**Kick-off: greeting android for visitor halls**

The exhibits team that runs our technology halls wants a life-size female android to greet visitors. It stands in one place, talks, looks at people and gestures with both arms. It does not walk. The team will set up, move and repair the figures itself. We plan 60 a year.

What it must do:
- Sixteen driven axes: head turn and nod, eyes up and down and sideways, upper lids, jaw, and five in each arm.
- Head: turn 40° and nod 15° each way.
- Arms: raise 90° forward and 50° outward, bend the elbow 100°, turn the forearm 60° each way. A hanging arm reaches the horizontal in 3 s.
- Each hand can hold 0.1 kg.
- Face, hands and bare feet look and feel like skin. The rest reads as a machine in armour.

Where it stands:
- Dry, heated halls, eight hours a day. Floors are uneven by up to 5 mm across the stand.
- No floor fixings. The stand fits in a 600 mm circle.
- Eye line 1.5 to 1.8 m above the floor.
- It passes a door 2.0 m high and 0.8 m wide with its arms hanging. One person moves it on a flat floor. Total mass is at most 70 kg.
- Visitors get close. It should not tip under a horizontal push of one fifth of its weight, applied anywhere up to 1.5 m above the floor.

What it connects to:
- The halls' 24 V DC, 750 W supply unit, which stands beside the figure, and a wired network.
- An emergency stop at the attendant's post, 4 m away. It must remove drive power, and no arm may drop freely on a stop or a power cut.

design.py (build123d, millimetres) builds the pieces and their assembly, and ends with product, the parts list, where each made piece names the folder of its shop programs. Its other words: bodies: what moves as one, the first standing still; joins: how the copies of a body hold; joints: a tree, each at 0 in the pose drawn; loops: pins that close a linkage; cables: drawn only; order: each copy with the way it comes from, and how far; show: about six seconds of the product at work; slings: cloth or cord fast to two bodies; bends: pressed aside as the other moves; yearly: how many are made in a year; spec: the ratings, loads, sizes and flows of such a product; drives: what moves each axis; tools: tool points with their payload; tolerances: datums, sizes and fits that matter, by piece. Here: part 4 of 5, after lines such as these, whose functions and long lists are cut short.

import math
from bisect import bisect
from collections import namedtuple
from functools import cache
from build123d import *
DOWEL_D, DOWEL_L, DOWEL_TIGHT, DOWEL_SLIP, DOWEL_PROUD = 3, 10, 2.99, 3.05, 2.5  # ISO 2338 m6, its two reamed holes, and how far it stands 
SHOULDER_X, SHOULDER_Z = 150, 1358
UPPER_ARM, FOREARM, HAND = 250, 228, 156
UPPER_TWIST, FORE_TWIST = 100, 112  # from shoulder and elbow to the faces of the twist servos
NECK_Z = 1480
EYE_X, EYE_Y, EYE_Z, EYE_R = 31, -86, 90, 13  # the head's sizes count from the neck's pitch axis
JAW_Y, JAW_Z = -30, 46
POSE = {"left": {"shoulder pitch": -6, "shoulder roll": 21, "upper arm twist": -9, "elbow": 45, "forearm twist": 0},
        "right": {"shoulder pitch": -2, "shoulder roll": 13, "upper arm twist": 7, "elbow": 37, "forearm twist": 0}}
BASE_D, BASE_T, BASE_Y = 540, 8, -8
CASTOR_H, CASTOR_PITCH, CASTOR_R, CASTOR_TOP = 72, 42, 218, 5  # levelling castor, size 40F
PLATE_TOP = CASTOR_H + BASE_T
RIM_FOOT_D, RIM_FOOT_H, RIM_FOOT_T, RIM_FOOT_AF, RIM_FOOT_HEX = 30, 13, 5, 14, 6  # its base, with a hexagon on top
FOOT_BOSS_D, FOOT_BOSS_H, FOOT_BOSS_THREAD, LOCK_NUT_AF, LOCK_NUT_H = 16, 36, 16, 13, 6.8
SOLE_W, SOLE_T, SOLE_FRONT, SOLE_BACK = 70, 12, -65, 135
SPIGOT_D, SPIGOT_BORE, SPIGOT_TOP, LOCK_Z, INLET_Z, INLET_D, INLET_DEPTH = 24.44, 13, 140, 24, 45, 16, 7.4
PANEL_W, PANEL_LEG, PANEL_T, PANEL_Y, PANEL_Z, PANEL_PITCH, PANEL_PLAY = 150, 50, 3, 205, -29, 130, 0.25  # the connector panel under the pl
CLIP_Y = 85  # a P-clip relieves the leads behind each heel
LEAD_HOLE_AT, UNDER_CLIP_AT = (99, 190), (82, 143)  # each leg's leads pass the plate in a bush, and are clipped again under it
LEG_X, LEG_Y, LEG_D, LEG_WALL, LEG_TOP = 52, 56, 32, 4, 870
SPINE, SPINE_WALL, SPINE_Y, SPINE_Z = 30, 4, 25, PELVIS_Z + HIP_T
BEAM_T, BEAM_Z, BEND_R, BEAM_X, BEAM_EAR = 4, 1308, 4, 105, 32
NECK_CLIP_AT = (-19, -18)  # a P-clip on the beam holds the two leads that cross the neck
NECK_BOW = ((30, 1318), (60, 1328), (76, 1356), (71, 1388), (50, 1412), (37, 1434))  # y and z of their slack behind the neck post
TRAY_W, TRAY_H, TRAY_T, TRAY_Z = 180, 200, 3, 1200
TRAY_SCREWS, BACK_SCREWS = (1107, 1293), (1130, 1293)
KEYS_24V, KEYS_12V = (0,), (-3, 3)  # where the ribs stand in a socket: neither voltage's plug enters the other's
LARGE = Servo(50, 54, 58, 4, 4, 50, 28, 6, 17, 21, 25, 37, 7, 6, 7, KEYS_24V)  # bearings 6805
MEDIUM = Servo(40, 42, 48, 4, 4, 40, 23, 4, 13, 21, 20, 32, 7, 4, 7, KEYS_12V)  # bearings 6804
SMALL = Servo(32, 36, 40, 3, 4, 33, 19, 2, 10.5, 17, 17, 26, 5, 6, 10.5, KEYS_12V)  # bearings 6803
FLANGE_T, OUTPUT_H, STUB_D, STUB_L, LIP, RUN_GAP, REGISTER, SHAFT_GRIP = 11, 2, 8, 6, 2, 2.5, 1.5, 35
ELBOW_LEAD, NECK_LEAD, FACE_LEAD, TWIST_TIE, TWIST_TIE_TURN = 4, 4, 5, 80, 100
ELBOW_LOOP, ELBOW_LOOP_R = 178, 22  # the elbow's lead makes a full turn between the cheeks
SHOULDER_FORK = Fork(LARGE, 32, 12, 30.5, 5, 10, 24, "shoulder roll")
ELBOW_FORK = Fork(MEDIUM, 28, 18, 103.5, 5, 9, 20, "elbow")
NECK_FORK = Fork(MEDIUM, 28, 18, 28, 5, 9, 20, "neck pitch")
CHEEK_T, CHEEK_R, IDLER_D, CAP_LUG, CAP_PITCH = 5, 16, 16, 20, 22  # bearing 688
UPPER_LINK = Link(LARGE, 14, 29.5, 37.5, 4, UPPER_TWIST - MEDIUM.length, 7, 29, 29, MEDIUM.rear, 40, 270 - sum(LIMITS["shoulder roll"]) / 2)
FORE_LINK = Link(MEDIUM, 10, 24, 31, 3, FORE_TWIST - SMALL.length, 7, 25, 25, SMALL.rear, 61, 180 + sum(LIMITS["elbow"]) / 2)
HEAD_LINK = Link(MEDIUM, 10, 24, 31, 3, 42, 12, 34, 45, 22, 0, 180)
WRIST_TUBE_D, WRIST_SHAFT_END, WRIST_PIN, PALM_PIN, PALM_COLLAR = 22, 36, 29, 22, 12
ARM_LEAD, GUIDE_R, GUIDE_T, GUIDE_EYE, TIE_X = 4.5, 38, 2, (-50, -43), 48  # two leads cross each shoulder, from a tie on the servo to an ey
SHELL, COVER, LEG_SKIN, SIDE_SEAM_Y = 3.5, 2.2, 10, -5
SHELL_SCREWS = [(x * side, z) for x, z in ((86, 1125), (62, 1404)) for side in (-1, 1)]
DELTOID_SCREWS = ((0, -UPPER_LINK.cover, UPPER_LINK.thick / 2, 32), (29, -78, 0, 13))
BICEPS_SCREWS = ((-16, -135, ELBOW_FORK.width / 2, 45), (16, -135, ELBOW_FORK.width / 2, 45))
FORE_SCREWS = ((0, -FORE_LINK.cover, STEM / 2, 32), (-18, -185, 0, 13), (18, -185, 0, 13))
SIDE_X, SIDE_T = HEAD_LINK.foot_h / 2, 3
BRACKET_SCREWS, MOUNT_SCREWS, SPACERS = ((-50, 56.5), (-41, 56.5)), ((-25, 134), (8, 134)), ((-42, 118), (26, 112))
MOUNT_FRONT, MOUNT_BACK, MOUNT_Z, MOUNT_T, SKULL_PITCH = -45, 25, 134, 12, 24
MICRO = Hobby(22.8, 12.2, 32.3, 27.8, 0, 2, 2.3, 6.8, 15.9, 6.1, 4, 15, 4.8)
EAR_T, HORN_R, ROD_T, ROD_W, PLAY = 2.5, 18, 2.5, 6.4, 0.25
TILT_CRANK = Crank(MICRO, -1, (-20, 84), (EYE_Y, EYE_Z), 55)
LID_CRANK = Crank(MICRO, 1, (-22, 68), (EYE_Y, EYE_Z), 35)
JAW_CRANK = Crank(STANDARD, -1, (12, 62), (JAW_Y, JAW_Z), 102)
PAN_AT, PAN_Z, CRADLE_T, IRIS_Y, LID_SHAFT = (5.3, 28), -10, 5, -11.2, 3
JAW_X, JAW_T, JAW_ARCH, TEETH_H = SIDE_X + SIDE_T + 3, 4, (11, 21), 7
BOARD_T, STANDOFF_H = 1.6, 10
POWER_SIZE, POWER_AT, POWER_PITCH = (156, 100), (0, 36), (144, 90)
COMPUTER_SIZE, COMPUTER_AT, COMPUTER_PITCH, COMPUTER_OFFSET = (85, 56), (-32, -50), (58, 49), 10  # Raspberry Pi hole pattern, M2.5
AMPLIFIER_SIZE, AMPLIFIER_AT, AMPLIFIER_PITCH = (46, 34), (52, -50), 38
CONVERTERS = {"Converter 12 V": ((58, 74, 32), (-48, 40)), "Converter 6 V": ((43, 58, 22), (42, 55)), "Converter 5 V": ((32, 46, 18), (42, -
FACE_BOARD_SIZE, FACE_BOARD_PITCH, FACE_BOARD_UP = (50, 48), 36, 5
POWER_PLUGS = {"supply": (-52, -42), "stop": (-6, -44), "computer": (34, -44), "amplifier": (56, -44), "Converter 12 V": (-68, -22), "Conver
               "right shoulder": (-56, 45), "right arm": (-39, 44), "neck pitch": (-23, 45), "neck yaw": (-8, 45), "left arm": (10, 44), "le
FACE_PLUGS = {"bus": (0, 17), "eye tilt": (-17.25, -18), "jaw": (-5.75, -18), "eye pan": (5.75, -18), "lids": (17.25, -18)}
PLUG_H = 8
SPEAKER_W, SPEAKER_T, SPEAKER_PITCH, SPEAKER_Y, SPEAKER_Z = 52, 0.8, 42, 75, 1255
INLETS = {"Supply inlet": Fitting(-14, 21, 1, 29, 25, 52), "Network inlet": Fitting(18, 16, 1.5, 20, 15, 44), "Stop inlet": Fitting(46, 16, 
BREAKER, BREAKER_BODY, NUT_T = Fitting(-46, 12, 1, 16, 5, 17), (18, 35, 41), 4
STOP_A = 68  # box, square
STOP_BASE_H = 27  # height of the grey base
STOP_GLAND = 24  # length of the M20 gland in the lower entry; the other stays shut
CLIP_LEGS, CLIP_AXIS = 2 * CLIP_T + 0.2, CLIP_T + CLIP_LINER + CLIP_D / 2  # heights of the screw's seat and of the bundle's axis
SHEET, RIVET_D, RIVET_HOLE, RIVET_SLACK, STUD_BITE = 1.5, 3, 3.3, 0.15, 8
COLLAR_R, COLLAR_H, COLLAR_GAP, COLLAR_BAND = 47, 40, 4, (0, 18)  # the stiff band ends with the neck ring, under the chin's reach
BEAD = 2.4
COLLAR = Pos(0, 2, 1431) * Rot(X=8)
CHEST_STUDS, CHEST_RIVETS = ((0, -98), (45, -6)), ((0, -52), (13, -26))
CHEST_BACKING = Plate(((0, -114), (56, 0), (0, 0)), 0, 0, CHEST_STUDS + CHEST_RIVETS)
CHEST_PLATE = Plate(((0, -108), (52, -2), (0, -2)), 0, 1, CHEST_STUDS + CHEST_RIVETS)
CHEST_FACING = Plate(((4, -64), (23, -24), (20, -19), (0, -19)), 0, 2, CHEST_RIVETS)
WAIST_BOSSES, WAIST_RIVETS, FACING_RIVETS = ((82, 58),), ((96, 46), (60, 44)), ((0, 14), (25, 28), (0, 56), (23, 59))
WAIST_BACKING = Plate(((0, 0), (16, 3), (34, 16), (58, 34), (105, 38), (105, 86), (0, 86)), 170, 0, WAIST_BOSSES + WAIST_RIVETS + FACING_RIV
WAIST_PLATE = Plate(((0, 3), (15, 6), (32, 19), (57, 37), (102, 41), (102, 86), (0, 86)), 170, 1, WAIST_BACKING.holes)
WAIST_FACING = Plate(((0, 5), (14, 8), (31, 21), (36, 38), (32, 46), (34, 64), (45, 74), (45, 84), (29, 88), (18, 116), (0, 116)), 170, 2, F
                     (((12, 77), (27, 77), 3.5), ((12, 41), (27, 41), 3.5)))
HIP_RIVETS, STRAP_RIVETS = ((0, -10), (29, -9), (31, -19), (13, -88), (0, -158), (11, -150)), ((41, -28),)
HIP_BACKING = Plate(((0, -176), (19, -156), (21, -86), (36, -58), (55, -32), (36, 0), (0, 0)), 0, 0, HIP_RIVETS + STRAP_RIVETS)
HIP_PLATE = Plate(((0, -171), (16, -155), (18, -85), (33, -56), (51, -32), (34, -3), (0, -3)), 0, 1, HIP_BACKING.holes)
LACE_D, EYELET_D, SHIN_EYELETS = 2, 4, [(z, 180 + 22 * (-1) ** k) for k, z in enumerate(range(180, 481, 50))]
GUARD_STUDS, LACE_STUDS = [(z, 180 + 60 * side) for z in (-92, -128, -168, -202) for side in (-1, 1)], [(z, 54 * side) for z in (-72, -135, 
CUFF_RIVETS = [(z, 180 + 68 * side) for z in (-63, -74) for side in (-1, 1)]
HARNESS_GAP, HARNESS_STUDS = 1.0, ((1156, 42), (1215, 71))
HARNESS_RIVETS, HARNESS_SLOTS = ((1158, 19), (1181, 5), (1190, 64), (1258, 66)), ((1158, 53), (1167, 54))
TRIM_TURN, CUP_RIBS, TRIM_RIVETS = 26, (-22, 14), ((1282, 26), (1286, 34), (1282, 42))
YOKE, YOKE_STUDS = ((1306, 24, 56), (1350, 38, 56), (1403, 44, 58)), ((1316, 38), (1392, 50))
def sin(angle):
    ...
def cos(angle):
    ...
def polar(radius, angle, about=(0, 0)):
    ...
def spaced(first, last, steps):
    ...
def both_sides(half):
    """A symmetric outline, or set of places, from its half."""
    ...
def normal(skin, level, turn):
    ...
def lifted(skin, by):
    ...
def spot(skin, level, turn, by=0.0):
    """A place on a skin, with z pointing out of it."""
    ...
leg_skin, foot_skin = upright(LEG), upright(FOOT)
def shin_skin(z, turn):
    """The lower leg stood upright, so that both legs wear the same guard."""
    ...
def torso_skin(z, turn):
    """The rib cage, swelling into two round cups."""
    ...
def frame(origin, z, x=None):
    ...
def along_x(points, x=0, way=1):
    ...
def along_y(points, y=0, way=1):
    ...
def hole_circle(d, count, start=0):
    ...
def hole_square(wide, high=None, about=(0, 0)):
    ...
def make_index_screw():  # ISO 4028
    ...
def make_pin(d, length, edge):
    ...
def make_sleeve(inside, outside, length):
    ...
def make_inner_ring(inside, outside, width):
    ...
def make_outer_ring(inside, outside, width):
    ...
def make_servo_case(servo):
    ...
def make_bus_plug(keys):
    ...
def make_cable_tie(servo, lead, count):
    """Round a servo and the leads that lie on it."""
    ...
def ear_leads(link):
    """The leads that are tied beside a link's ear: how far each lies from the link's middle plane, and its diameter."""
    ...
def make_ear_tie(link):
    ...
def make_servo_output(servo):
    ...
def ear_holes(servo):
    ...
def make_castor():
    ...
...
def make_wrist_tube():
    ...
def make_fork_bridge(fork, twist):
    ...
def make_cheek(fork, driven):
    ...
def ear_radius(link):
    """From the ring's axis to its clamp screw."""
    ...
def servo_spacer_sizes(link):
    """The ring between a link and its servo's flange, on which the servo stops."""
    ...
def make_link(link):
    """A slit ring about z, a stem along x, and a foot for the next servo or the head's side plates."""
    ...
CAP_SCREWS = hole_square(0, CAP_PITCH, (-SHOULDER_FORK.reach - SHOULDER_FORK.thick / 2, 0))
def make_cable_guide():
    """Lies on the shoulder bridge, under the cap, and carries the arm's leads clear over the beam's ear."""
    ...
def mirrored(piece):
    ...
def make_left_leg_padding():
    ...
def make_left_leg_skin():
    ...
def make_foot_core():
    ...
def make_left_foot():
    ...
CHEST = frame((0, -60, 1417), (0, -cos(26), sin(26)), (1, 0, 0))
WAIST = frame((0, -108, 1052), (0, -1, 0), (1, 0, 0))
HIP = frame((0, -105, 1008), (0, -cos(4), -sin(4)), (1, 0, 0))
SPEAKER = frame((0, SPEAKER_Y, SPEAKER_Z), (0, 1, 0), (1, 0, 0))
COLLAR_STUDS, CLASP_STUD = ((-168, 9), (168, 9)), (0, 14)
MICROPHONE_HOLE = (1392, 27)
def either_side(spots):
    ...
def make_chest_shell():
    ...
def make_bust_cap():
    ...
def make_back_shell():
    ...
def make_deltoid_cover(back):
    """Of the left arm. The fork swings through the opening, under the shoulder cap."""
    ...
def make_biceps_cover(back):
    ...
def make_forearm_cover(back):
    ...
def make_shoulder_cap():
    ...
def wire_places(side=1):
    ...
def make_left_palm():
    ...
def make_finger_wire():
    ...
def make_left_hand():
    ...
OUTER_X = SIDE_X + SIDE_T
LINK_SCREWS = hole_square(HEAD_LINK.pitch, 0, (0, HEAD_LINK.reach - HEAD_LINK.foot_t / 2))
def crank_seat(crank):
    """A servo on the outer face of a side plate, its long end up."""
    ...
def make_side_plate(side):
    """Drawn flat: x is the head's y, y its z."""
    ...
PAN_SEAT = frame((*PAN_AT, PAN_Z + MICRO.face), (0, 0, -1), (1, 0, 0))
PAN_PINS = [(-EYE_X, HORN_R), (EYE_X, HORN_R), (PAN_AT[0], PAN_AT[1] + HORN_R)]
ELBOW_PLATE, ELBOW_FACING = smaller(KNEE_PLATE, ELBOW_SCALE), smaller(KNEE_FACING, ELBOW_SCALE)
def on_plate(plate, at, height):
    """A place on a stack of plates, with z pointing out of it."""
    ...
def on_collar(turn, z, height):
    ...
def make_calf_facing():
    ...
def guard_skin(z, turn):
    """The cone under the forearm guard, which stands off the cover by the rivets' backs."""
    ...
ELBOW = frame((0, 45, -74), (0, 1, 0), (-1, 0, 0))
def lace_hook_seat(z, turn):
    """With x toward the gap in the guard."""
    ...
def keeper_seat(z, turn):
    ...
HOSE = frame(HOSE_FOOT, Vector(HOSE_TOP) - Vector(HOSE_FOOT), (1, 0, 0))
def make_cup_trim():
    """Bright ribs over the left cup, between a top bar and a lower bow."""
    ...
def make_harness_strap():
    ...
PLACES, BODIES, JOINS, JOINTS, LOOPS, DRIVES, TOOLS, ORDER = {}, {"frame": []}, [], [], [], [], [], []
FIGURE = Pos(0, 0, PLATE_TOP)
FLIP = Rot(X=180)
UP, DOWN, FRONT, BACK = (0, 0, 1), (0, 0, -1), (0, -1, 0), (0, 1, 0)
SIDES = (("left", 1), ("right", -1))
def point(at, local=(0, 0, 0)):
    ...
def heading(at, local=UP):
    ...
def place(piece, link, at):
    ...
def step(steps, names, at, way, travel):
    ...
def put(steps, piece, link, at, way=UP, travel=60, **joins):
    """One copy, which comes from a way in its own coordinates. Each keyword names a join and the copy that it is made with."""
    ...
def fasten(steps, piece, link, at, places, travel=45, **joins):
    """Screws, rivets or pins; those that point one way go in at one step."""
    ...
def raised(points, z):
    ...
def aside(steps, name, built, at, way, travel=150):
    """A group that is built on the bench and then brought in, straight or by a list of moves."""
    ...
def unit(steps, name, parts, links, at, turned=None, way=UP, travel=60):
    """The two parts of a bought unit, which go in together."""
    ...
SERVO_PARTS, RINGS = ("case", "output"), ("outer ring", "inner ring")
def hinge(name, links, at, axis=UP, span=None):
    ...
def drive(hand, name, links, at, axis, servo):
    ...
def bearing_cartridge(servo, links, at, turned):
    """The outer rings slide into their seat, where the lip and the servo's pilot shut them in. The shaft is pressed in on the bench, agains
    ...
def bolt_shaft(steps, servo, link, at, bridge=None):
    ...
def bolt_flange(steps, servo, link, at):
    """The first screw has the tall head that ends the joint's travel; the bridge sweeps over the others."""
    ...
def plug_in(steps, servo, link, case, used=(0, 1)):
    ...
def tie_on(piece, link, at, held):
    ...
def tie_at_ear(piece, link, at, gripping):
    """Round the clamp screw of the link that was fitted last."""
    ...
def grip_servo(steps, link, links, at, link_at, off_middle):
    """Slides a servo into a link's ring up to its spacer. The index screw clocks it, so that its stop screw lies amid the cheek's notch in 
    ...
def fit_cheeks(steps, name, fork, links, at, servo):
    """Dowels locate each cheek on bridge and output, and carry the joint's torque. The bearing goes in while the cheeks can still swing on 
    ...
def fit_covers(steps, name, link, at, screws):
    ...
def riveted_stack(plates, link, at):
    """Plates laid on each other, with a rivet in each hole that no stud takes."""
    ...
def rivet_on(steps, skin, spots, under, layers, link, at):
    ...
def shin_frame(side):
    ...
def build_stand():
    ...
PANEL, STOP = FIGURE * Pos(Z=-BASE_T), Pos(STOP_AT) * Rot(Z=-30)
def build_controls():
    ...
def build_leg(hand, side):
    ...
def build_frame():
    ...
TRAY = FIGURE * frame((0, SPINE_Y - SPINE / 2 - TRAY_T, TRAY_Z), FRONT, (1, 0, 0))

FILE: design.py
BOARD_UP = STANDOFF_H - TRAY_T


def build_tray():
    built = []
    tray = put(built, "Tray", "frame", TRAY)
    boards = (("Power board", POWER_AT, "Button", 3), ("Computer", COMPUTER_AT, "Cap", 2.5), ("Amplifier", AMPLIFIER_AT, "Button", 3))
    for name, *_, d in boards:  # self-clinching
        fasten(built, f"Standoff M{d}x10", "frame", TRAY, [Pos(x, y, BOARD_UP) * FLIP for x, y in STANDOFFS[name]], press=tray)
    for name, (size, at) in CONVERTERS.items():
        seat = TRAY * Pos(*at, -TRAY_T) * FLIP
        put(built, name, "frame", seat)
        fasten(built, "Button screw M3x6", "frame", seat, raised(converter_holes(size), 3))
    for name, at, head, d in boards:
        put(built, name, "frame", TRAY * Pos(*at, BOARD_UP))
        fasten(built, f"{head} screw M{d}x6", "frame", TRAY, raised(STANDOFFS[name], BOARD_UP + BOARD_T))
    aside(ORDER, "electronics", built, TRAY, UP)
    fasten(ORDER, "Button screw M4x12", "frame", TRAY, [(0, z - TRAY_Z) for z in TRAY_SCREWS])


HEAD_AT = FIGURE * Pos(Z=NECK_Z)
EYES = HEAD_AT * Pos(0, EYE_Y, EYE_Z)
NECK_DRIVE = FIGURE * frame((0, 0, NECK_PLATE_Z - BEAM_T - housing_length(MEDIUM)), UP, BACK)
FACE_BOARD = HEAD_AT * Pos(Z=MOUNT_Z + MOUNT_T / 2 + FACE_BOARD_UP)
ARMS, ARM_LINKS, SLINGS = {}, ("shoulder", "upper arm", "elbow fork", "forearm", "hand"), []


def build_neck():
    links, turned = ("frame", "neck"), NECK_DRIVE * Rot(Z=-90)
    built = bearing_cartridge(MEDIUM, links, NECK_DRIVE, turned)
    servo = unit(built, "Bus servo", SERVO_PARTS, links, NECK_DRIVE, turned, DOWN)
    drive("", "neck yaw", links, NECK_DRIVE, UP, servo)
    aside(ORDER, "neck drive", built, FIGURE, [(0, 0, -12), (55, 0, 0), (0, 0, 135)])
    bolt_flange(ORDER, MEDIUM, "frame", NECK_DRIVE)
    bolt_shaft(ORDER, MEDIUM, "neck", turned, "Fork bridge")
    plug_in(ORDER, MEDIUM, "frame", servo[0], [0])


def build_arm(hand, side):
    pose, title = POSE[hand], hand.title()
    shoulder, upper, biceps, fore, wrist = (f"{hand} {link}" for link in ARM_LINKS)
    centre = FIGURE * Pos(side * SHOULDER_X, SPINE_Y, SHOULDER_Z)
    pitched = centre * Rot(X=-pose["shoulder pitch"])
    rolled = pitched * Rot(Y=-side * pose["shoulder roll"])
    twisted = rolled * Rot(Z=side * pose["upper arm twist"])
    bent = twisted * Pos(Z=-UPPER_ARM) * Rot(X=-pose["elbow"])
    palm = bent * Pos(Z=-FOREARM) * Rot(Z=side * pose["forearm twist"])
    ARMS[hand] = (centre, pitched, rolled, twisted, palm, bent)
    clock = Rot(Z=45 - 45 * side)  # so that the sockets of both arms mirror each other

    inboard = (-side * (SHOULDER_FORK.reach + SHOULDER_FORK.thick + fork_face(LARGE)), 0, 0)
    case = centre * Rot(X=-middle("shoulder pitch")) * frame(inboard, (side, 0, 0), UP)
    turned = pitched * frame(inboard, (side, 0, 0), (0, side, 0))
    aside(ORDER, f"{hand} shoulder bearings", bearing_cartridge(LARGE, ("frame", shoulder), case, turned), FIGURE, [(-side * 12, 0, 0), (0, 150, 0)])
    built = []
    servo = unit(built, "Shoulder servo", SERVO_PARTS, ("frame", shoulder), case * clock, turned)
    aside(ORDER, f"{hand} shoulder drive", built, FIGURE, [(-side * (DOWEL_PROUD + 0.25), 0, 0), (0, 150, 0)])
    drive(hand, "shoulder pitch", ("frame", shoulder), centre * Pos(inboard), (-1, 0, 0), servo)
    bolt_flange(ORDER, LARGE, "frame", case)
    bolt_shaft(ORDER, LARGE, shoulder, turned, "Shoulder bridge")
    plug_in(ORDER, LARGE, "frame", servo[0])
    tie_on("Cable tie", "frame", centre * Rot(X=-middle("shoulder pitch")) * frame((side * (TIE_X - SHOULDER_X), 0, 0), (1, 0, 0), BACK), servo[0])

    arm, link_at = [], rolled * frame((0, 0, 0), (0, -side, 0), DOWN)
    put(arm, "Upper arm link", upper, link_at)
    case, turned = rolled * frame((0, 0, -UPPER_TWIST), DOWN, FRONT), twisted * frame((0, 0, -UPPER_TWIST), DOWN, (1, 0, 0))
    twist_servo = unit(arm, "Bus servo", SERVO_PARTS, (upper, biceps), case * clock, turned)
    fasten(arm, "Cap screw M3x12", upper, link_at, along_x(hole_square(MEDIUM.rear), UPPER_LINK.reach - UPPER_LINK.foot_t, -1))
    aside(arm, f"{hand} twist bearings", bearing_cartridge(MEDIUM, (upper, biceps), case, turned), case, UP)
    put(arm, "Cover ring", upper, case * Pos(Z=housing_length(MEDIUM)))
    bolt_flange(arm, MEDIUM, upper, case)
    bolt_shaft(arm, MEDIUM, biceps, turned, "Fork bridge")
    roll_axis = pitched * frame((0, 0, 0), FRONT, (-side, 0, 0))
    servo = grip_servo(arm, UPPER_LINK, (shoulder, upper), roll_axis, link_at, side * (pose["shoulder roll"] - middle("shoulder roll")))
    aside(ORDER, f"{hand} upper arm", arm, pitched, (side, 0, 0))
    fit_cheeks(ORDER, "Shoulder", SHOULDER_FORK, (shoulder, upper), roll_axis, servo)
    drive(hand, "shoulder roll", (shoulder, upper), roll_axis, (0, 0, side), servo)
    drive(hand, "upper arm twist", (upper, biceps), case, (0, 0, -side), twist_servo)
    plug_in(ORDER, LARGE, upper, servo[0], [1 if side > 0 else 0])
    plug_in(ORDER, MEDIUM, upper, twist_servo[0])
    tie_at_ear("Shoulder tie", upper, rolled * frame((0, 0, 0), BACK, (0, 0, side)), UPPER_LINK)
    tie_on("Twist tie", upper, rolled * Pos(Z=-TWIST_TIE) * Rot(Z=side * TWIST_TIE_TURN), twist_servo[0])

    arm, link_at = [], bent * frame((0, 0, 0), (1, 0, 0), DOWN)
    put(arm, "Forearm link", fore, link_at)
    case, turned = bent * frame((0, 0, -FORE_TWIST), DOWN, FRONT), palm * frame((0, 0, FOREARM - FORE_TWIST), DOWN, FRONT)
    twist_servo = unit(arm, "Wrist servo", SERVO_PARTS, (fore, wrist), case * clock, turned)
    fasten(arm, "Cap screw M3x12", fore, link_at, along_x(hole_square(SMALL.rear), FORE_LINK.reach - FORE_LINK.foot_t, -1))
    aside(arm, f"{hand} wrist bearings", bearing_cartridge(SMALL, (fore, wrist), case, turned), case, UP)
    fasten(arm, "Cap screw M3x25", fore, case, raised(hole_circle(SMALL.circle, SMALL.screws), housing_length(SMALL)))
    bolt_shaft(arm, SMALL, wrist, turned)
    put(arm, "Wrist tube", wrist, turned)
    fasten(arm, "Button screw M3x10", wrist, turned, along_x([(0, WRIST_PIN)], WRIST_TUBE_D / 2))
    elbow_axis = twisted * frame((0, 0, -UPPER_ARM), (side, 0, 0), UP)
    servo = grip_servo(arm, FORE_LINK, (biceps, fore), elbow_axis, link_at, side * (middle("elbow") - pose["elbow"]))
    aside(ORDER, f"{hand} forearm", arm, bent, DOWN)
    fit_cheeks(ORDER, "Elbow", ELBOW_FORK, (biceps, fore), elbow_axis, servo)
    drive(hand, "elbow", (biceps, fore), elbow_axis, (0, 0, -side), servo)
    drive(hand, "forearm twist", (fore, wrist), case, (0, 0, -side), twist_servo)
    plug_in(ORDER, MEDIUM, fore, servo[0])
    plug_in(ORDER, SMALL, fore, twist_servo[0], [0])
    tie_at_ear("Elbow tie", fore, bent * frame((0, 0, 0), (-side, 0, 0), (0, 0, side)), FORE_LINK)

    fit_covers(ORDER, f"{title} deltoid", upper, rolled, [(side * x, *rest) for x, *rest in DELTOID_SCREWS])
    fit_covers(ORDER, "Biceps", biceps, twisted, BICEPS_SCREWS)
    return fit_covers(ORDER, "Forearm", fore, bent, FORE_SCREWS)


def dress_arm(hand, side, cover):
    (centre, pitched, _, twisted, palm, bent), title = ARMS[hand], hand.title()
    shoulder, upper, biceps, fore, wrist = (f"{hand} {link}" for link in ARM_LINKS)
    cap = pitched * Rot(Z=90 - 90 * side)
    ORDER.append({"put": [place("Cable guide", shoulder, cap)], "path": [heading(cap, move) for move in ((8.5, 0, 0), (0, 0, 60))]})
    put(ORDER, "Shoulder cap", shoulder, cap, travel=100)
    fasten(ORDER, "Button screw M3x10", shoulder, cap, raised(CAP_SCREWS, CAP_LUG + GUIDE_T + 3))
    # Sewn into one, the two sleeves are taped only to the torso's flank and under the forearm guard. The cloth between slides, and stretches by 40% at most.
    sleeves = []
    for joint, at, link, spans in (("shoulder", centre, shoulder, ("frame", shoulder, upper, biceps)), ("elbow", twisted * Pos(Z=-UPPER_ARM), biceps, (biceps, fore))):
        sleeves.append(sleeve := place(f"{title} {joint} sleeve", link, at))
        ORDER.append({"put": [sleeve], "in_place": "threaded"})
        SLINGS.extend([sleeve, *pair] for pair in zip(spans, spans[1:]))
    JOINS.extend([[*sleeves, "sew"], [sleeves[1], cover, "glue"]])  # garment tape, which peels off
    guard = []
    put(guard, "Forearm guard", fore, bent, clamp=cover)  # a slit cuff that its lace draws shut, with no screw
    put(guard, "Cuff trim", fore, bent, DOWN, glue=put(guard, "Forearm facing", fore, bent, BACK))
    fasten(guard, "Lace hook", fore, bent, [lace_hook_seat(*at) for at in LACE_STUDS])
    fasten(guard, "Keeper", fore, bent, [keeper_seat(*at) for at in GUARD_STUDS])
    rivet_on(guard, guard_skin, CUFF_RIVETS, 0, 1, fore, bent)
    rivet_on(guard, guard_skin, LACE_STUDS, 0, 2, fore, bent)
    rivet_on(guard, guard_skin, GUARD_STUDS, 0, 3, fore, bent)
    aside(guard, f"{hand} elbow plates", riveted_stack({"Elbow plate": ELBOW_PLATE, "Elbow facing": ELBOW_FACING}, fore, bent * ELBOW), bent * ELBOW, UP)
    fasten(guard, "Dome stud", fore, bent * ELBOW, [on_plate(ELBOW_PLATE, stud, SHEET) for stud in both_sides(ELBOW_PLATE.holes[-1:])], 15)
    aside(ORDER, f"{hand} forearm armour", guard, bent, DOWN, 280)
    built = []
    core = put(built, f"{title} palm", wrist, palm)
    fasten(built, "Finger wire", wrist, palm, wire_places(side), glue=core)
    skin = put(built, f"{title} hand", wrist, palm, DOWN, 200, overmould=core)
    TOOLS.append({"on": skin, "at": point(palm, (-side * 12, 0, -70)), "payload_kg": 0.1})
    aside(ORDER, f"{hand} hand", built, palm, DOWN)
    fasten(ORDER, "Tapping screw 2.9x13", wrist, palm, along_y([(0, PALM_PIN)], -WRIST_TUBE_D / 2, -1))


def crank_servo(steps, crank, name):
    """A face servo in its side plate, with the horn set parallel to the lever that it works."""
    horn = HEAD_AT * frame((crank.side * OUTER_X, *crank.at), (crank.side, 0, 0), (0, *polar(1, crank.rise)))
    seat, micro = HEAD_AT * crank_seat(crank), crank.servo is MICRO
    servo = unit(steps, "Micro servo" if micro else "Jaw servo", SERVO_PARTS, ("head", f"{name} horn"), seat, horn)
    fasten(steps, "Cap screw M2x5" if micro else "Button screw M3x6", "head", seat, raised(ear_holes(crank.servo), EAR_T), 8)
    hinge(f"{name} horn", ("head", f"{name} horn"), horn * Pos(Z=crank.servo.up), (0, 0, crank.side))
    return servo


def push_rod(steps, crank, name, piece, moved):
    x, along = crank.side * (OUTER_X + crank.servo.face + PLAY), (0, crank.pivot[0] - crank.at[0], crank.pivot[1] - crank.at[1])
    near, far = (HEAD_AT * frame((x, *polar(HORN_R, crank.rise, end)), (crank.side, 0, 0), along) for end in (crank.at, crank.pivot))
    put(steps, piece, f"{name} rod", near)
    for at, link in ((near, f"{name} horn"), (far, moved)):
        fasten(steps, "Link screw", link, at, [(0, 0, ROD_T + PLAY)])
    hinge(f"{name} rod", (f"{name} horn", f"{name} rod"), near)
    LOOPS.append({"between": [f"{name} rod", moved], "at": point(far), "axis": heading(far)})


def build_eyes(steps):
    cradle = []
    put(cradle, "Eye bracket", "head", HEAD_AT)
    put(cradle, "Eye cradle", "eye cradle", EYES)
    shaft = put(cradle, "Lid shaft", "lids", EYES * along_x([(0, 0)], -14)[0])
    seat, bar = EYES * PAN_SEAT, EYES * Pos(Z=PAN_Z - PLAY)
    servo = unit(cradle, "Micro servo", SERVO_PARTS, ("eye cradle", "pan horn"), seat, seat * Rot(Z=-90), (0, -1, 0))
    fasten(cradle, "Tapping screw 2.2x9.5", "eye cradle", seat, [Pos(hole) * FLIP for hole in ear_holes(MICRO)])
    drive("", "eye pan", ("eye cradle", "pan horn"), seat * Pos(Z=MICRO.up), DOWN, servo)
    hinge("pan bar", ("pan horn", "pan bar"), bar * Pos(PAN_PINS[2]))
    for hand, side in SIDES:
        at, link = EYES * Pos(side * EYE_X, 0, 0), f"{hand} eye"
        ball = put(cradle, "Eyeball", link, at, FRONT)
        put(cradle, "Eye pin", link, at * Pos(Z=-12), DOWN, glue=ball)
        put(cradle, "Iris", link, at, FRONT, glue=ball)
        hinge(link, ("eye cradle", link), at)
        LOOPS.append({"between": ["pan bar", link], "at": point(bar, (side * EYE_X, HORN_R, 0)), "axis": list(UP)})
    put(cradle, "Pan bar", "pan bar", bar, BACK)
    for pin, link in zip(PAN_PINS, ("right eye", "left eye", "pan horn")):
        fasten(cradle, "Link screw", link, bar, [Pos(*pin, -ROD_T - PLAY) * FLIP], 8)
    lids = put(cradle, "Upper lids", "lids", EYES, (0, -1, 1), glue=shaft)
    for _, side in SIDES:
        put(cradle, "Lash strip", "lids", EYES * Pos(side * EYE_X, 0, 0), FRONT, glue=lids)
    aside(steps, "eyes", cradle, HEAD_AT, FRONT)

def build_head():
    head, links = [], ("neck", "head")
    link_at, axis = HEAD_AT * frame((0, 0, 0), (-1, 0, 0), UP), HEAD_AT * frame((0, 0, 0), (1, 0, 0), DOWN)
    put(head, "Head link", "head", link_at)
    servo = grip_servo(head, HEAD_LINK, links, axis, link_at, 0)
    aside(ORDER, "nodding drive", head, FIGURE, UP)
    fit_cheeks(ORDER, "Neck", NECK_FORK, links, axis, servo)
    drive("", "neck pitch", links, axis, UP, servo)
    plug_in(ORDER, MEDIUM, "head", servo[0], [0])
    tie_at_ear("Neck tie", "head", link_at, HEAD_LINK)
    for hand, side in SIDES:
        put(ORDER, f"{hand.title()} side plate", "head", HEAD_AT * Plane.YZ.offset(min(side * SIDE_X, side * OUTER_X)).location, (0, 0, side))
        fasten(ORDER, "Button screw M3x8", "head", HEAD_AT, along_x(LINK_SCREWS, side * OUTER_X, side))
    for spacer in along_x(SPACERS, -SIDE_X):
        step(ORDER, [place("Head spacer", "head", HEAD_AT * spacer)], HEAD_AT, UP, 60)
    put(ORDER, "Skull mount", "head", HEAD_AT)
    for crank, name, link in ((TILT_CRANK, "eye tilt", "eye cradle"), (LID_CRANK, "lids", "lids"), (JAW_CRANK, "jaw", "jaw")):
        drive("", name, ("head", link), HEAD_AT * Pos(0, *crank.pivot), (1, 0, 0), crank_servo(ORDER, crank, name))
    build_eyes(ORDER)
    for _, side in SIDES:
        fasten(ORDER, "Button screw M3x8", "head", HEAD_AT, along_x(SPACERS, side * OUTER_X, side))
        fasten(ORDER, "Tapping screw 2.9x13", "head", HEAD_AT, along_x(BRACKET_SCREWS + MOUNT_SCREWS, side * OUTER_X, side))
    built, pivots = [], [HEAD_AT * along_x([(JAW_Y, JAW_Z)], side * JAW_X, side)[0] for _, side in SIDES]
    jaw = put(built, "Jaw", "jaw", HEAD_AT)
    put(built, "Teeth", "jaw", HEAD_AT * Pos(0, -97, JAW_ARCH[1]), glue=jaw)
    for pivot in pivots:
        JOINS.append([unit(built, "Bearing 623", RINGS, ("jaw", "head"), pivot)[0], jaw, "glue"])
    aside(ORDER, "jaw", built, HEAD_AT, (0, -1, -0.3))
    for pivot in pivots:
        step(ORDER, [place("Jaw spacer", "head", pivot * FLIP)], HEAD_AT, (0, -1, -1), 30)
        fasten(ORDER, "Button screw M3x10", "head", pivot, [(0, 0, JAW_T)])
    push_rod(ORDER, TILT_CRANK, "eye tilt", "Tilt rod", "eye cradle")
    push_rod(ORDER, LID_CRANK, "lids", "Lid rod", "lids")
    push_rod(ORDER, JAW_CRANK, "jaw", "Jaw rod", "jaw")
    put(ORDER, "Face board", "head", FACE_BOARD)
    fasten(ORDER, "Tapping screw 2.9x13", "head", FACE_BOARD, raised(hole_square(FACE_BOARD_PITCH, 0), BOARD_T))


def close_base():
    put(ORDER, "Terminal cover", "frame", PANEL, DOWN)
    fasten(ORDER, "Button screw M5x10", "frame", PANEL, [Pos(x, y, -PANEL_T) * FLIP for x, y in TERMINAL_SCREWS], 60)
    for k, (x, y) in enumerate(RIM_FEET, 1):  # without thread lock: on site each foot is wound down to the floor, and its nut locks it
        built, at = [], Pos(x, y, RIM_FOOT_H)
        unit(built, "Levelling foot", ("stud", "base"), ("frame", "frame"), at)
        put(built, "Lock nut M8", "frame", Pos(x, y, CASTOR_H - FOOT_BOSS_H - LOCK_NUT_H))
        aside(ORDER, f"levelling foot {k}", built, at, DOWN, 60)


def close_torso():
    built = []
    put(built, "Back shell", "frame", FIGURE)
    put(built, "Loudspeaker", "frame", FIGURE * SPEAKER, DOWN)
    fasten(built, "Tapping screw 2.9x9.5", "frame", FIGURE * SPEAKER, [Pos(x, y, -SPEAKER_T) * FLIP for x, y in hole_square(SPEAKER_PITCH)])
    aside(ORDER, "back", built, FIGURE, BACK)
    fasten(ORDER, "Button screw M4x12", "frame", FIGURE, along_y([(0, z) for z in BACK_SCREWS], SPINE_Y + SPINE / 2 + 6))
    built = []
    chest = put(built, "Chest shell", "frame", FIGURE)
    for hand, _ in SIDES:
        put(built, f"{hand.title()} bust cap", "frame", FIGURE, FRONT, glue=chest)  # epoxy, sanded flush before painting
    aside(ORDER, "chest", built, FIGURE, FRONT, 200)
    fasten(ORDER, "Tapping screw 2.9x13", "frame", FIGURE, along_y(SHELL_SCREWS, SIDE_SEAM_Y + 3), 70)


def close_head():
    wells = hole_square(SKULL_PITCH, 0, (0, MOUNT_Z))
    skull = put(ORDER, "Skull front", "head", HEAD_AT, FRONT, 150)
    fasten(ORDER, "Tapping screw 2.9x13", "head", HEAD_AT, along_y(wells, MOUNT_FRONT - 3, -1), 75)
    put(ORDER, "Face skin", "head", HEAD_AT, FRONT, 150, snap=skull)  # stretched over skull and jaw, and buttoned to both
    put(ORDER, "Skull cap", "head", HEAD_AT, BACK, 120)
    fasten(ORDER, "Tapping screw 2.9x13", "head", HEAD_AT, along_y(wells, MOUNT_BACK + 3), 75)


MICROPHONE = FIGURE * CHEST * Pos(36.6, -39) * Rot(Z=-26)


def dress():
    collar, built = FIGURE * COLLAR, []
    ring = put(built, "Collar", "frame", collar)
    band = put(built, "Collar band", "frame", collar, glue=ring)
    for z in (COLLAR_BAND[1] + BEAD / 2, COLLAR_H - BEAD / 2):
        put(built, "Long collar bead", "frame", collar * Pos(Z=z), glue=ring)
    for turn in (0, 180):
        put(built, "Short collar bead", "frame", collar * Pos(Z=BEAD / 2) * Rot(Y=turn), (-1, 0, 0), glue=band)
    ORDER.extend([{"group": "collar", "steps": built}, {"put": ["@collar"], "in_place": "opened"}])
    fasten(ORDER, "Long dome stud", "frame", collar, [on_collar(*at, 2 * SHEET) for at in COLLAR_STUDS], 15)

    chest = riveted_stack({"Chest backing": CHEST_BACKING, "Chest plate": CHEST_PLATE, "Chest facing": CHEST_FACING}, "frame", FIGURE * CHEST)
    aside(ORDER, "chest plates", chest, CHEST, UP, 30)
    fasten(ORDER, "Long dome stud", "frame", FIGURE * CHEST, raised(both_sides(CHEST_STUDS), 2 * SHEET), 15)
    put(ORDER, "Collar clasp", "frame", collar * on_collar(*CLASP_STUD, 2 * SHEET), travel=30)
    fasten(ORDER, "Long dome stud", "frame", collar, [on_collar(*CLASP_STUD, 3 * SHEET)], 15)
    put(ORDER, "Microphone", "frame", MICROPHONE, (1, 0, 0), 20, clamp="Chest backing-1")

    waist = riveted_stack({"Waist backing": WAIST_BACKING, "Waist plate": WAIST_PLATE, "Waist facing": WAIST_FACING}, "frame", FIGURE * WAIST)
    aside(ORDER, "waist panel", waist, WAIST, UP, 150)
    for at in both_sides(WAIST_BOSSES):
        seat = FIGURE * WAIST * on_plate(WAIST_PLATE, at, 2 * SHEET)
        put(ORDER, "Waist boss", "frame", seat)
        fasten(ORDER, "Long dome stud", "frame", seat, [(0, 0, 1.5)])

    built = []
    harness = put(built, "Bust harness", "frame", FIGURE)
    put(built, "Harness edging", "frame", FIGURE, FRONT, glue=harness)
    put(built, "Ribbed hose", "frame", FIGURE * HOSE, travel=140, glue=harness)
    for hand, side in SIDES:
        put(built, f"{hand.title()} cup trim", "frame", FIGURE, (side * sin(TRIM_TURN), -cos(TRIM_TURN), 0))
        put(ORDER, f"{hand.title()} harness strap", "frame", FIGURE, (side * 0.4, -1, 0.5))
    rivet_on(built, torso_skin, either_side(TRIM_RIVETS), HARNESS_GAP, 2, "frame", FIGURE)
    rivet_on(built, torso_skin, either_side(HARNESS_RIVETS), HARNESS_GAP, 1, "frame", FIGURE)
    aside(ORDER, "harness", built, FIGURE, FRONT)
    fasten(ORDER, "Dome stud", "frame", FIGURE, [spot(torso_skin, *at, HARNESS_GAP + SHEET) for at in either_side(HARNESS_STUDS + YOKE_STUDS[:1])], 15)
    for at in either_side(YOKE_STUDS[1:]):
        seat = FIGURE * frame(lifted(torso_skin, HARNESS_GAP + SHEET - 0.1)(*at), normal(torso_skin, *at), Vector(normal(torso_skin, *at)).cross(Vector(UP)))
        put(ORDER, "Strap buckle", "frame", seat, travel=15)
        fasten(ORDER, "Long dome stud", "frame", seat, [(0, 0, SHEET)], 15)

    ORDER.append({"put": [place("Hip strap", "frame", FIGURE)], "in_place": "tied"})
    JOINS.append(["Hip strap-1", "Left leg skin-1", "tie"])  # buckled round both hips
    aside(ORDER, "hip plates", riveted_stack({"Hip backing": HIP_BACKING, "Hip plate": HIP_PLATE}, "frame", FIGURE * HIP), HIP, [(0, -36, 0), (0, 0, 50)])
    fasten(ORDER, "Long cap rivet", "frame", FIGURE * HIP, raised(both_sides(STRAP_RIVETS), 3 * SHEET), 10)
    put(ORDER, "Wig", "head", HEAD_AT, UP, 620, glue="Skull cap-1")  # stretched on and held by wig tape, which peels off


build_stand()
build_controls()
for arm_side in SIDES:
    build_leg(*arm_side)
build_frame()
build_neck()
FOREARM_COVERS = [build_arm(*arm_side) for arm_side in SIDES]
build_tray()
build_head()
close_base()
close_torso()
for arm_side, forearm_cover in zip(SIDES, FOREARM_COVERS):
    dress_arm(*arm_side, forearm_cover)
close_head()
dress()


# ======== Cables and cords. Each lead that crosses a joint is tied or clipped on both sides of it, with more slack between than the joint's range takes up.

CABLES = []
LEAD, LACE = "black rubber", "#efe9dc plastic"


def via(link, at, *points, side=1):
    """Points of a cable's way that move with a link, in the coordinates of a place."""
    return [(link, (at * Pos(side * x, y, z)).position) for x, y, z in points]


def cable(d, finish, *legs):
    links, points = zip(*sum(legs, []))
    chords = [(b - a).normalized() / (b - a).length for a, b in zip(points, points[1:])]
    ways = [(a + b).normalized() for a, b in zip(chords[:1] + chords, chords + chords[-1:])]
    CABLES.append({"d": d, "finish": finish, "through": [[link, [round(c, 2) for c in p], [round(c, 3) for c in way]] for link, p, way in zip(links, points, ways)]})


def fixed(*points, side=1):
    return via("frame", FIGURE, *points, side=side)


def on_floor(d, *points):
    return fixed(*raised(points, d / 2 - PLATE_TOP))


def on_tray(*points):
    return via("frame", TRAY, *points)


def plug(name, x=0):
    """Out of a socket of the power board."""
    return via("frame", TRAY * Pos(*POWER_AT, BOARD_UP + BOARD_T) * Pos(X=x), *((*POWER_PLUGS[name], up) for up in (PLUG_H, PLUG_H + 6)))


def down_leg(side, x):
    """From the pelvis down a leg tube, out through the bush under the heel, and through the clip. Each lead is crimped and tested first, and goes in from above by its lower contacts."""
    bend = [(0, *polar(20, angle, (18, INLET_Z + 18))) for angle in (180, 225, 270)]
    clip = [(0, CLIP_Y + along, SOLE_T + CLIP_AXIS) for along in (-9, 0, 9)]
    return via("frame", FIGURE * Pos(side * LEG_X + x, LEG_Y), (0, -8, 940), (0, -2, 890), (0, -2, 860), (0, -2, 80), *bend, (0, 27, 41.5), (0, 64, 21), *clip)


def at_panel(fitting, *out, x=0):
    return via("frame", PANEL * on_panel(fitting), *((x, 0, z) for z in out))


def under_plate(side, x):
    """Down through the bush beside a sole, and forward through the clip under the plate."""
    (across, y), (clip_x, clip_y) = LEAD_HOLE_AT, UNDER_CLIP_AT
    clip = [(clip_x + x, clip_y + along, -BASE_T - CLIP_AXIS) for along in (8, 0, -8)]
    return fixed((across + x, y + 4, 12), (across + x, y, 2), (across + x, y - 1, -11), (across + x - 4, y - 10, x / 2 - 23), (clip_x + x + 4, y - 25, x - 21), *clip, side=side)


def wire_base():
    supply, network, stop = INLETS.values()
    cable(4, "red rubber", plug("supply", 3.6), on_tray((-48, -24, 44), (-48, -100, 34)), down_leg(-1, 2), fixed((-47, 168, 17), (-33, 194, 15), (-32, 222, 10), (-62, 238, 12), (-94, 222, 19)),
          under_plate(-1, 2), fixed((-78, 119, -21), (-62, 116, -31), (-51, 130, -37)), at_panel(BREAKER, -54, -44, x=-4))
    cable(4, LEAD, plug("supply", -3.6), on_tray((-55, -24, 44), (-54, -100, 34)), down_leg(-1, -2), fixed((-52, 168, 19), (-39, 194, 20), (-37, 218, 19), (-61, 231, 16), (-89, 218, 16)),
          under_plate(-1, -2), fixed((-72, 120, -14), (-46, 116, -18), (-18, 128, -28), (-10, 156, -37)), at_panel(supply, -24, -14, x=4))
    cable(4, "red rubber", at_panel(supply, -14, -48, x=-4), fixed(*((*polar(12, turn, (-30, PANEL_Y - 48)), PANEL_Z - BASE_T) for turn in (-45, -90, -135))), at_panel(BREAKER, -48, -44, x=4))
    cable(4, LEAD, on_tray((-77, -61, 16), (-84, -61, 17), (-96, -74, 33), (-70, -108, 42), (10, -150, 20)), down_leg(1, -2),  # network
          fixed((48, 168, 17), (46, 196, 15), (62, 220, 14), (90, 216, 18)), under_plate(1, 2), fixed((75, 116, -14), (48, 113, -18), (24, 130, -30), (18, 156, -37)), at_panel(network, -24, -14))
    cable(4, LEAD, plug("stop"), on_tray((6, -24, 40), (28, -100, 36)), down_leg(1, 2),
          fixed((53, 168, 17), (51, 195, 15), (64, 215, 14), (87, 212, 17)), under_plate(1, -2), fixed((74, 121, -22), (58, 121, -32), (47, 138, -37)), at_panel(stop, -40, -14))
    out = lambda fitting: at_panel(fitting, fitting.plug_l + 3, fitting.plug_l + 12)
    cable(9, LEAD, out(supply), on_floor(9, (30, 335), (116, 400), (195, 430), (240, 412), (282, 385), (262, 340)))  # to the supply
    cable(5, LEAD, out(network), fixed((50, 320, -62), (112, 404, -66)), on_floor(5, (150, 465), (195, 480), (265, 462), (312, 390), (318, 335), (280, 278), (215, 235)))
    cable(5, LEAD, out(stop), fixed((84, 320, -62), (150, 416, -66), (204, 476, -68)), via("frame", STOP, *((0, -STOP_A / 2 - STOP_GLAND - y, STOP_BASE_H / 2) for y in (8, 0))))


def wire_trunk():
    for name, (size, (x, y)) in CONVERTERS.items():
        way, up = math.copysign(1, x), POWER_AT[1] + POWER_PLUGS[name][1]
        cable(5, LEAD, plug(name), on_tray((way * 84, up, 33), (way * 99, up, 21), (way * 102, up, 0), (way * 89, (3 * up + y) / 4, -15), (x + way * size[0] / 2, y, -14)))  # four single cores
    cable(4, LEAD, plug("computer"), on_tray((22, -13, 42), (-10, -22, 44), (-24, -25.5, 24), (-24, -25.5, 17)))
    cable(3, "red rubber", plug("amplifier"), on_tray((51, -22, 37), (46, -37, 23), (46, -37, 17)))
    cable(3, LEAD, on_tray((4, -66, 8.6), (4, -66, 16), (24, -65, 28), (44, -63, 22), (44, -63, 17)))  # sound, from computer to amplifier
    cable(3, LEAD, on_tray((60, -63, 17), (60, -63, 22), (80, -52, 28), (98, -42, 0), (80, -20, -36), (40, 40, -54), (19, 55, -56)))  # loudspeaker
    cable(3, LEAD, via("frame", MICROPHONE, (0, -22, 18), (2, -29, 16), (14, -30, 6)), via("frame", FIGURE * spot(torso_skin, *MICROPHONE_HOLE), (0, 0, 3), (0, 0, -7)),
          fixed((30, -64, 1330), (4, -56, 1230)), on_tray((5, -44, 18), (5, -44, 8.6)))


def tied_at_ear(link):
    """Each lead's way through the tie at a link's ear: from the middle plane, radius, turn."""
    return [[(off, ear_radius(link), turn) for turn in (6, -6)] for off, _ in ear_leads(link)]


def wire_arm(hand, side):
    """Two chains of four cores: 24 V in red to the shoulder's servos, 12 V in black to the three below."""
    centre, pitched, rolled, twisted, _, bent = ARMS[hand]
    on = lambda link, at, *points: via(f"{hand} {link}", at, *points, side=side)

    def over_shoulder(y):
        tied = [(TIE_X - SHOULDER_X + x, y, (LARGE.d + ARM_LEAD) / 2) for x in (-3, 3)]
        return (via("frame", centre * Rot(X=-middle("shoulder pitch")), *tied, (-86, y + 3, 34), (y - 76, y - 6, 48), side=side)
                + on("shoulder", pitched, (y - 67, y + 9, GUIDE_R + 9), *((x, y, GUIDE_R) for x in GUIDE_EYE), (-29, y + 2, 35)))

    def round_roll(*rows):
        return on("upper arm", rolled, *((radius * cos(turn), y, radius * sin(turn)) for y, radius, turn in rows))

    def round_elbow(*rows):
        return on("forearm", bent, *((-x, *polar(radius, turn)) for x, radius, turn in rows))
    (near, far), (beside,) = tied_at_ear(UPPER_LINK), tied_at_ear(FORE_LINK)
    twist_tie = [(*polar((MEDIUM.d + ELBOW_LEAD) / 2, 90 + TWIST_TIE_TURN), z - TWIST_TIE) for z in (2, -2)]
    loop = [(12 - (turn - 180) / 20, *polar(ELBOW_LOOP_R, turn, (0, -ELBOW_LOOP))) for turn in range(225, 586, 45)]
    cable(ARM_LEAD, "red rubber", plug(f"{hand} shoulder"), fixed((46, -34, 1292), (42, -46, 1312), (34, -34, 1328), (30, -12, 1333), (30, -3, 1347), (30, -3, 1351), side=side))
    cable(ARM_LEAD, "red rubber", fixed((30, 53, 1365), (33, 50, 1372), side=side), over_shoulder(ARM_LEAD / 2),
          round_roll((10, 33.5, 100), (14, 31, 65), (14.5, 31, 32), *far, (16, 30, -35), (20, 28, -70), (20.5, 28.8, -108.5)))
    cable(ARM_LEAD, LEAD, plug(f"{hand} arm"), fixed((28, -38, 1292), (32, -54, 1318), (40, -40, 1352), (38, -10, 1381), (31, 14, 1387), (33, 32, 1386), side=side), over_shoulder(-ARM_LEAD / 2),
          round_roll((4.5, 34, 100), (9, 32.5, 65), (9.6, 32.5, 32), *near), on("upper arm", rolled, (30, 10, -28), (27, 9, -50), (26, -2, -62), (21.2, -11.3, -65)))
    cable(ELBOW_LEAD, LEAD, on("upper arm", rolled, (-21.2, 11.3, -65), (-24.5, 3.5, -67.5), *twist_tie, (-25, -9, -90), (-16, -23, -103), (-3, -30, -116)),
          on("elbow fork", twisted, (2, -29, -136), (10, -25, -166), *loop, (-9, 6, -212), (-7, 24, -234)),
          round_elbow(*beside, (10, 26, -40), (14, 24, -75), (14.5, 24, -105)))
    cable(3, LEAD, on("forearm", bent, (-14.5, 18.3, 15.6), (-16, 22.5, 4), (-15.5, 23.5, -9), (-10, 22.5, -20.5), (-2, 18, -25), (0, 14, -35), (4.5, 15, -48), (8, 20, -63), (5, 24, -78), (-2, 23, -85), (-8.5, 18.4, -86.5)))


def wire_head():
    head = lambda *points: via("head", HEAD_AT, *points)
    socket = lambda name: via("head", FACE_BOARD, *((*FACE_PLUGS[name], BOARD_T + up) for up in (PLUG_H, PLUG_H + 3)))
    cable(4, LEAD, plug("neck yaw"), fixed((-4, -40, 1288), (4, -54, 1312), (18, -48, 1340), (25, -34, 1358), (16, -24.5, 1368), (-2, -25, 1370.5), (-11.3, -21.2, 1370.5)))

    def up_neck(way, tied):
        """From the clip on the beam, in a wide bow behind the neck post, to the tie at the head link's ear."""
        x, y = NECK_CLIP_AT[0] + way * (NECK_LEAD + FACE_LEAD) / 4, NECK_CLIP_AT[1]
        clip = [(x, y + along, BEAM_Z + BEAM_T + CLIP_AXIS) for along in (-16, 0, 9)]
        bow = [(x + share * (way * 7 - x), *at) for share, at in zip((0, 0.1, 0.35, 0.65, 0.9, 1), NECK_BOW)]
        return fixed(*clip, *bow) + head(*((-off, *polar(radius, turn)) for off, radius, turn in reversed(tied)))
    face_tie, pitch_tie = tied_at_ear(HEAD_LINK)
    cable(NECK_LEAD, LEAD, plug("neck pitch"), fixed((-22, -42, 1285), (-22, -55, 1299), (-22, -49, 1314)), up_neck(-1, pitch_tie),
          head(*((x, *polar(radius, turn)) for x, radius, turn in ((-9, 25, 45), (-13, 23, 90), (-14.5, 23, 130), (-14.5, 24, 163)))))
    cable(FACE_LEAD, LEAD, plug("face"), fixed((48, -42, 1282), (30, -66, 1292), (4, -72, 1308), (-14, -56, 1317)), up_neck(1, face_tie),
          head((8, 29, 22), (11, 34, 46), (26, 43, 72), (16, 52, 98), (0, 44, 118), (0, 46, 140), (0, 45, 158), (0, 31, 170)), socket("bus")[::-1])
    for name, x, end in (("eye tilt", -6, head((-6, -32, 104), (-5, -38, 76), (-8, -32, 66), (-13, -22, 70), (-13.5, -20, 77.9))),
                         ("jaw", -2, head((6, -6, 104), (13, 10, 58), (8, 12, 45.5), (-1, 12, 46.5), (-3, 12, 51.9))),
                         ("eye pan", 2, head((1, -32, 100), (7, -38, 86)) + via("eye cradle", EYES, (16, 43, 8), (17, 31, 17), (11.4, 28, 17))),
                         ("lids", 6, head((4, -20, 100), (1, -14, 60), (6, -16, 49), (13, -21, 54), (13.5, -22, 61.9)))):
        cable(2.5, "#b5551c rubber", socket(name), head(((FACE_PLUGS[name][0] + x) / 2, -25, 164), (x, -30, 152), (x, -29, 128)), end)  # a flat lead of three cores


def lace_costume(hand, side):
    over = lifted(guard_skin, SHEET + 2.8)
    levels = [z for z, _ in LACE_STUDS[::2]]
    for way in (1, -1):
        hooks = [(z, way * (-1) ** k * (40 - 2 * k)) for k, z in enumerate(levels)]
        zigzag = [over(z + (low - z) * u, turn + (other - turn) * u) for (z, turn), (low, other) in zip(hooks, hooks[1:]) for u in (0.06, 0.3, 0.7, 0.94)]
        bow = [(0, -36, -200), (way * 22, -37, -184), (way * 38, -32, -196), (way * 6, -39, -204), (-way * 16, -36, -224)]
        cable(LACE_D, LACE, via(f"{hand} forearm", ARMS[hand][-1], *zigzag, *bow))
    cable(LACE_D, LACE, via(f"{hand} forearm", ARMS[hand][-1], *(over(levels[0], turn) for turn in spaced(-40, 40, 4))))
    cable(4, LEAD, fixed(*(lifted(leg_skin, 2.4)(540, turn) for turn in spaced(70, 290, 8)), side=side))  # knee cord
    for end in ((-38, 92, 20), (-32, 98, 6)):  # the shin lace's ends
        cable(LACE_D, LACE, via("frame", shin_frame(side), lifted(shin_skin, 3)(*SHIN_EYELETS[0]), (-26, 94, 28), end))
    cable(LACE_D, LACE, fixed(lifted(torso_skin, 3.5)(1205, 76), *(lifted(torso_skin, 1.5)(1200, turn) for turn in spaced(84, 180, 8)), side=side))  # the harness's lace


wire_base()
wire_trunk()
wire_head()
for arm_side in SIDES:
    wire_arm(*arm_side)
    lace_costume(*arm_side)
cable(5, LEAD, fixed((0, -143, 1162), (4, -136, 1146), (28, -120, 1128), (34, -117, 1100), (10, -119, 1086), (-22, -118, 1092)))  # cords of the waist panel
cable(5, LEAD, fixed((30, -114, 1142), (60, -106, 1142), (93, -84, 1142), (118, -46, 1147), (121, -10, 1160)))


def copies(name, piece):
    return [at * piece for at in PLACES[name]]


if __name__ == "__main__":
    assembly = Compound(children=[
        *copies("Base plate", make_base_plate()),  # Base plate
        *copies("Levelling castor", make_castor()),  # Levelling castor
        *copies("Foot boss", make_foot_boss()),  # Foot boss
        *copies("Counterweight", make_counterweight()),  # Counterweight
        *copies("Levelling foot stud", make_rim_foot_stud()),  # Levelling foot stud
        *copies("Levelling foot base", make_rim_foot_base()),  # Levelling foot base
        *copies("Lock nut M8", make_lock_nut()),  # Lock nut M8
        *copies("Sole plate", make_sole_plate()),  # Sole plate
        *copies("Spigot", make_spigot()),  # Spigot
        *copies("Leg tube", make_leg_tube()),  # Leg tube
        *copies("Hip flange", make_hip_flange()),  # Hip flange
        *copies("Pelvis plate", make_pelvis_plate()),  # Pelvis plate
        *copies("Spine", make_spine()),  # Spine
        *copies("Shoulder beam", make_shoulder_beam()),  # Shoulder beam
        *copies("Neck post", make_neck_post()),  # Neck post
        *copies("Neck plate", make_neck_plate()),  # Neck plate
        *copies("Left leg padding", make_left_leg_padding()),  # Left leg padding
        *copies("Left leg skin", make_left_leg_skin()),  # Left leg skin
        *copies("Left foot", make_left_foot()),  # Left foot
        *copies("Left hand", make_left_hand()),  # Left hand
        *copies("Left palm", make_left_palm()),  # Left palm
        *copies("Left deltoid cover front", make_deltoid_cover(back=False)),  # Left deltoid cover front
        *copies("Left deltoid cover back", make_deltoid_cover(back=True)),  # Left deltoid cover back
        *copies("Left side plate", make_side_plate(1)),  # Left side plate
        *copies("Left calf facing", make_calf_facing()),  # Left calf facing
        *copies("Left cup trim", make_cup_trim()),  # Left cup trim
        *copies("Left harness strap", make_harness_strap()),  # Left harness strap
        *copies("Right leg padding", mirrored(make_left_leg_padding())),  # Right leg padding
        *copies("Right leg skin", mirrored(make_left_leg_skin())),  # Right leg skin
        *copies("Right foot", mirrored(make_left_foot())),  # Right foot
        *copies("Right hand", mirrored(make_left_hand())),  # Right hand
        *copies("Right palm", mirrored(make_left_palm())),  # Right palm
        *copies("Right deltoid cover front", mirrored(make_deltoid_cover(back=False))),  # Right deltoid cover front
        *copies("Right deltoid cover back", mirrored(make_deltoid_cover(back=True))),  # Right deltoid cover back
        *copies("Right side plate", make_side_plate(-1)),  # Right side plate
        *copies("Right calf facing", mirrored(make_calf_facing())),  # Right calf facing
        *copies("Right cup trim", mirrored(make_cup_trim())),  # Right cup trim
        *copies("Right harness strap", mirrored(make_harness_strap())),  # Right harness strap
        *copies("Foot core", make_foot_core()),  # Foot core
        *copies("Finger wire", make_finger_wire()),  # Finger wire
        *copies("Shoulder servo case", make_servo_case(LARGE)),  # Shoulder servo case
        *copies("Shoulder servo output", make_servo_output(LARGE)),  # Shoulder servo output
        *copies("Shoulder housing", make_housing(LARGE)),  # Shoulder housing
        *copies("Shoulder bearing spacer", make_bearing_spacer(LARGE)),  # Shoulder bearing spacer
        *copies("Shoulder shaft", make_shaft(LARGE)),  # Shoulder shaft
        *copies("Bearing 6805 outer ring", make_outer_ring(LARGE.bore, LARGE.seat, LARGE.width)),  # Bearing 6805 outer ring
        *copies("Bearing 6805 inner ring", make_inner_ring(LARGE.bore, LARGE.seat, LARGE.width)),  # Bearing 6805 inner ring
        *copies("Bus servo case", make_servo_case(MEDIUM)),  # Bus servo case
        *copies("Bus servo output", make_servo_output(MEDIUM)),  # Bus servo output
        *copies("Twist housing", make_housing(MEDIUM)),  # Twist housing

        *copies("Twist bearing spacer", make_bearing_spacer(MEDIUM)),  # Twist bearing spacer
        *copies("Twist shaft", make_shaft(MEDIUM)),  # Twist shaft
        *copies("Bearing 6804 outer ring", make_outer_ring(MEDIUM.bore, MEDIUM.seat, MEDIUM.width)),  # Bearing 6804 outer ring
        *copies("Bearing 6804 inner ring", make_inner_ring(MEDIUM.bore, MEDIUM.seat, MEDIUM.width)),  # Bearing 6804 inner ring
        *copies("Wrist servo case", make_servo_case(SMALL)),  # Wrist servo case
        *copies("Wrist servo output", make_servo_output(SMALL)),  # Wrist servo output
        *copies("Wrist housing", make_housing(SMALL)),  # Wrist housing
        *copies("Wrist bearing spacer", make_bearing_spacer(SMALL)),  # Wrist bearing spacer
        *copies("Wrist shaft", make_shaft(SMALL)),  # Wrist shaft
        *copies("Bearing 6803 outer ring", make_outer_ring(SMALL.bore, SMALL.seat, SMALL.width)),  # Bearing 6803 outer ring
        *copies("Bearing 6803 inner ring", make_inner_ring(SMALL.bore, SMALL.seat, SMALL.width)),  # Bearing 6803 inner ring
        *copies("Bearing 688 outer ring", make_outer_ring(STUB_D, IDLER_D, CHEEK_T)),  # Bearing 688 outer ring
        *copies("Bearing 623 outer ring", make_outer_ring(3, 10, JAW_T)),  # Bearing 623 outer ring
        *copies("Bearing 688 inner ring", make_inner_ring(STUB_D, IDLER_D, CHEEK_T)),  # Bearing 688 inner ring
        *copies("Bearing 623 inner ring", make_inner_ring(3, 10, JAW_T)),  # Bearing 623 inner ring
        *copies("Shoulder bridge", make_fork_bridge(SHOULDER_FORK, "shoulder pitch")),  # Shoulder bridge
        *copies("Fork bridge", make_fork_bridge(ELBOW_FORK, "upper arm twist")),  # Fork bridge
        *copies("Shoulder drive cheek", make_cheek(SHOULDER_FORK, driven=True)),  # Shoulder drive cheek
        *copies("Shoulder idler cheek", make_cheek(SHOULDER_FORK, driven=False)),  # Shoulder idler cheek
        *copies("Elbow drive cheek", make_cheek(ELBOW_FORK, driven=True)),  # Elbow drive cheek
        *copies("Elbow idler cheek", make_cheek(ELBOW_FORK, driven=False)),  # Elbow idler cheek
        *copies("Neck drive cheek", make_cheek(NECK_FORK, driven=True)),  # Neck drive cheek
        *copies("Neck idler cheek", make_cheek(NECK_FORK, driven=False)),  # Neck idler cheek
        *copies("Upper arm link", make_link(UPPER_LINK)),  # Upper arm link
        *copies("Forearm link", make_link(FORE_LINK)),  # Forearm link
        *copies("Head link", make_link(HEAD_LINK)),  # Head link
        *copies("Cover ring", make_cover_ring()),  # Cover ring
        *copies("Wrist tube", make_wrist_tube()),  # Wrist tube
        *copies("Shoulder cap", make_shoulder_cap()),  # Shoulder cap
        *copies("Biceps cover front", make_biceps_cover(back=False)),  # Biceps cover front
        *copies("Biceps cover back", make_biceps_cover(back=True)),  # Biceps cover back
        *copies("Forearm cover front", make_forearm_cover(back=False)),  # Forearm cover front
        *copies("Forearm cover back", make_forearm_cover(back=True)),  # Forearm cover back
        *copies("Chest shell", make_chest_shell()),  # Chest shell
        *copies("Left bust cap", make_bust_cap()),  # Left bust cap
        *copies("Right bust cap", mirrored(make_bust_cap())),  # Right bust cap
        *copies("Back shell", make_back_shell()),  # Back shell
        *copies("Tray", make_tray()),  # Tray
        *copies("Power board", make_power_board()),  # Power board
        *copies("Face board", make_face_board()),  # Face board
        *copies("Computer", make_computer()),  # Computer
        *copies("Amplifier", make_amplifier()),  # Amplifier
        *copies("Loudspeaker", make_speaker()),  # Loudspeaker
        *copies("Converter 12 V", make_converter(CONVERTERS["Converter 12 V"][0])),  # Converter 12 V
        *copies("Converter 6 V", make_converter(CONVERTERS["Converter 6 V"][0])),  # Converter 6 V
        *copies("Converter 5 V", make_converter(CONVERTERS["Converter 5 V"][0])),  # Converter 5 V
        *copies("Shoulder inner spacer", make_sleeve(*inner_spacer_sizes(LARGE))),  # Shoulder inner spacer
        *copies("Twist inner spacer", make_sleeve(*inner_spacer_sizes(MEDIUM))),  # Twist inner spacer
        *copies("Wrist inner spacer", make_sleeve(*inner_spacer_sizes(SMALL))),  # Wrist inner spacer
        *copies("Shoulder servo spacer", make_sleeve(*servo_spacer_sizes(UPPER_LINK))),  # Shoulder servo spacer
        *copies("Bus servo spacer", make_sleeve(*servo_spacer_sizes(FORE_LINK))),  # Bus servo spacer
        *copies("Dowel", make_pin(DOWEL_D, DOWEL_L, 0.3)),  # Dowel
        *copies("Index screw", make_index_screw()),  # Index screw
        *copies("Shoulder plug", make_bus_plug(KEYS_24V)),  # Shoulder plug
        *copies("Bus plug", make_bus_plug(KEYS_12V)),  # Bus plug
        *copies("Cable tie", make_cable_tie(LARGE, ARM_LEAD, 2)),  # Cable tie
        *copies("Twist tie", make_cable_tie(MEDIUM, ELBOW_LEAD, 1)),  # Twist tie
        *copies("Shoulder tie", make_ear_tie(UPPER_LINK)),  # Shoulder tie
        *copies("Elbow tie", make_ear_tie(FORE_LINK)),  # Elbow tie
        *copies("Neck tie", make_ear_tie(HEAD_LINK)),  # Neck tie
        *copies("Cable guide", make_cable_guide()),  # Cable guide
        *copies("Connector panel", make_connector_panel()),  # Connector panel
        *copies("Terminal cover", make_terminal_cover()),  # Terminal cover
        *copies("Supply inlet socket", make_inlet_socket(INLETS["Supply inlet"])),  # Supply inlet socket
        *copies("Supply inlet nut", make_panel_nut(INLETS["Supply inlet"])),  # Supply inlet nut
        *copies("Supply inlet plug", make_inlet_plug(INLETS["Supply inlet"])),  # Supply inlet plug
        *copies("Network inlet socket", make_inlet_socket(INLETS["Network inlet"])),  # Network inlet socket
        *copies("Network inlet nut", make_panel_nut(INLETS["Network inlet"])),  # Network inlet nut
        *copies("Network inlet plug", make_inlet_plug(INLETS["Network inlet"])),  # Network inlet plug
        *copies("Stop inlet socket", make_inlet_socket(INLETS["Stop inlet"])),  # Stop inlet socket
        *copies("Stop inlet nut", make_panel_nut(INLETS["Stop inlet"])),  # Stop inlet nut
        *copies("Stop inlet plug", make_inlet_plug(INLETS["Stop inlet"])),  # Stop inlet plug
        *copies("Main switch", make_breaker()),  # Main switch
        *copies("Main switch nut", make_panel_nut(BREAKER)),  # Main switch nut
        *copies("Emergency stop station base", make_stop_base()),  # Emergency stop station base
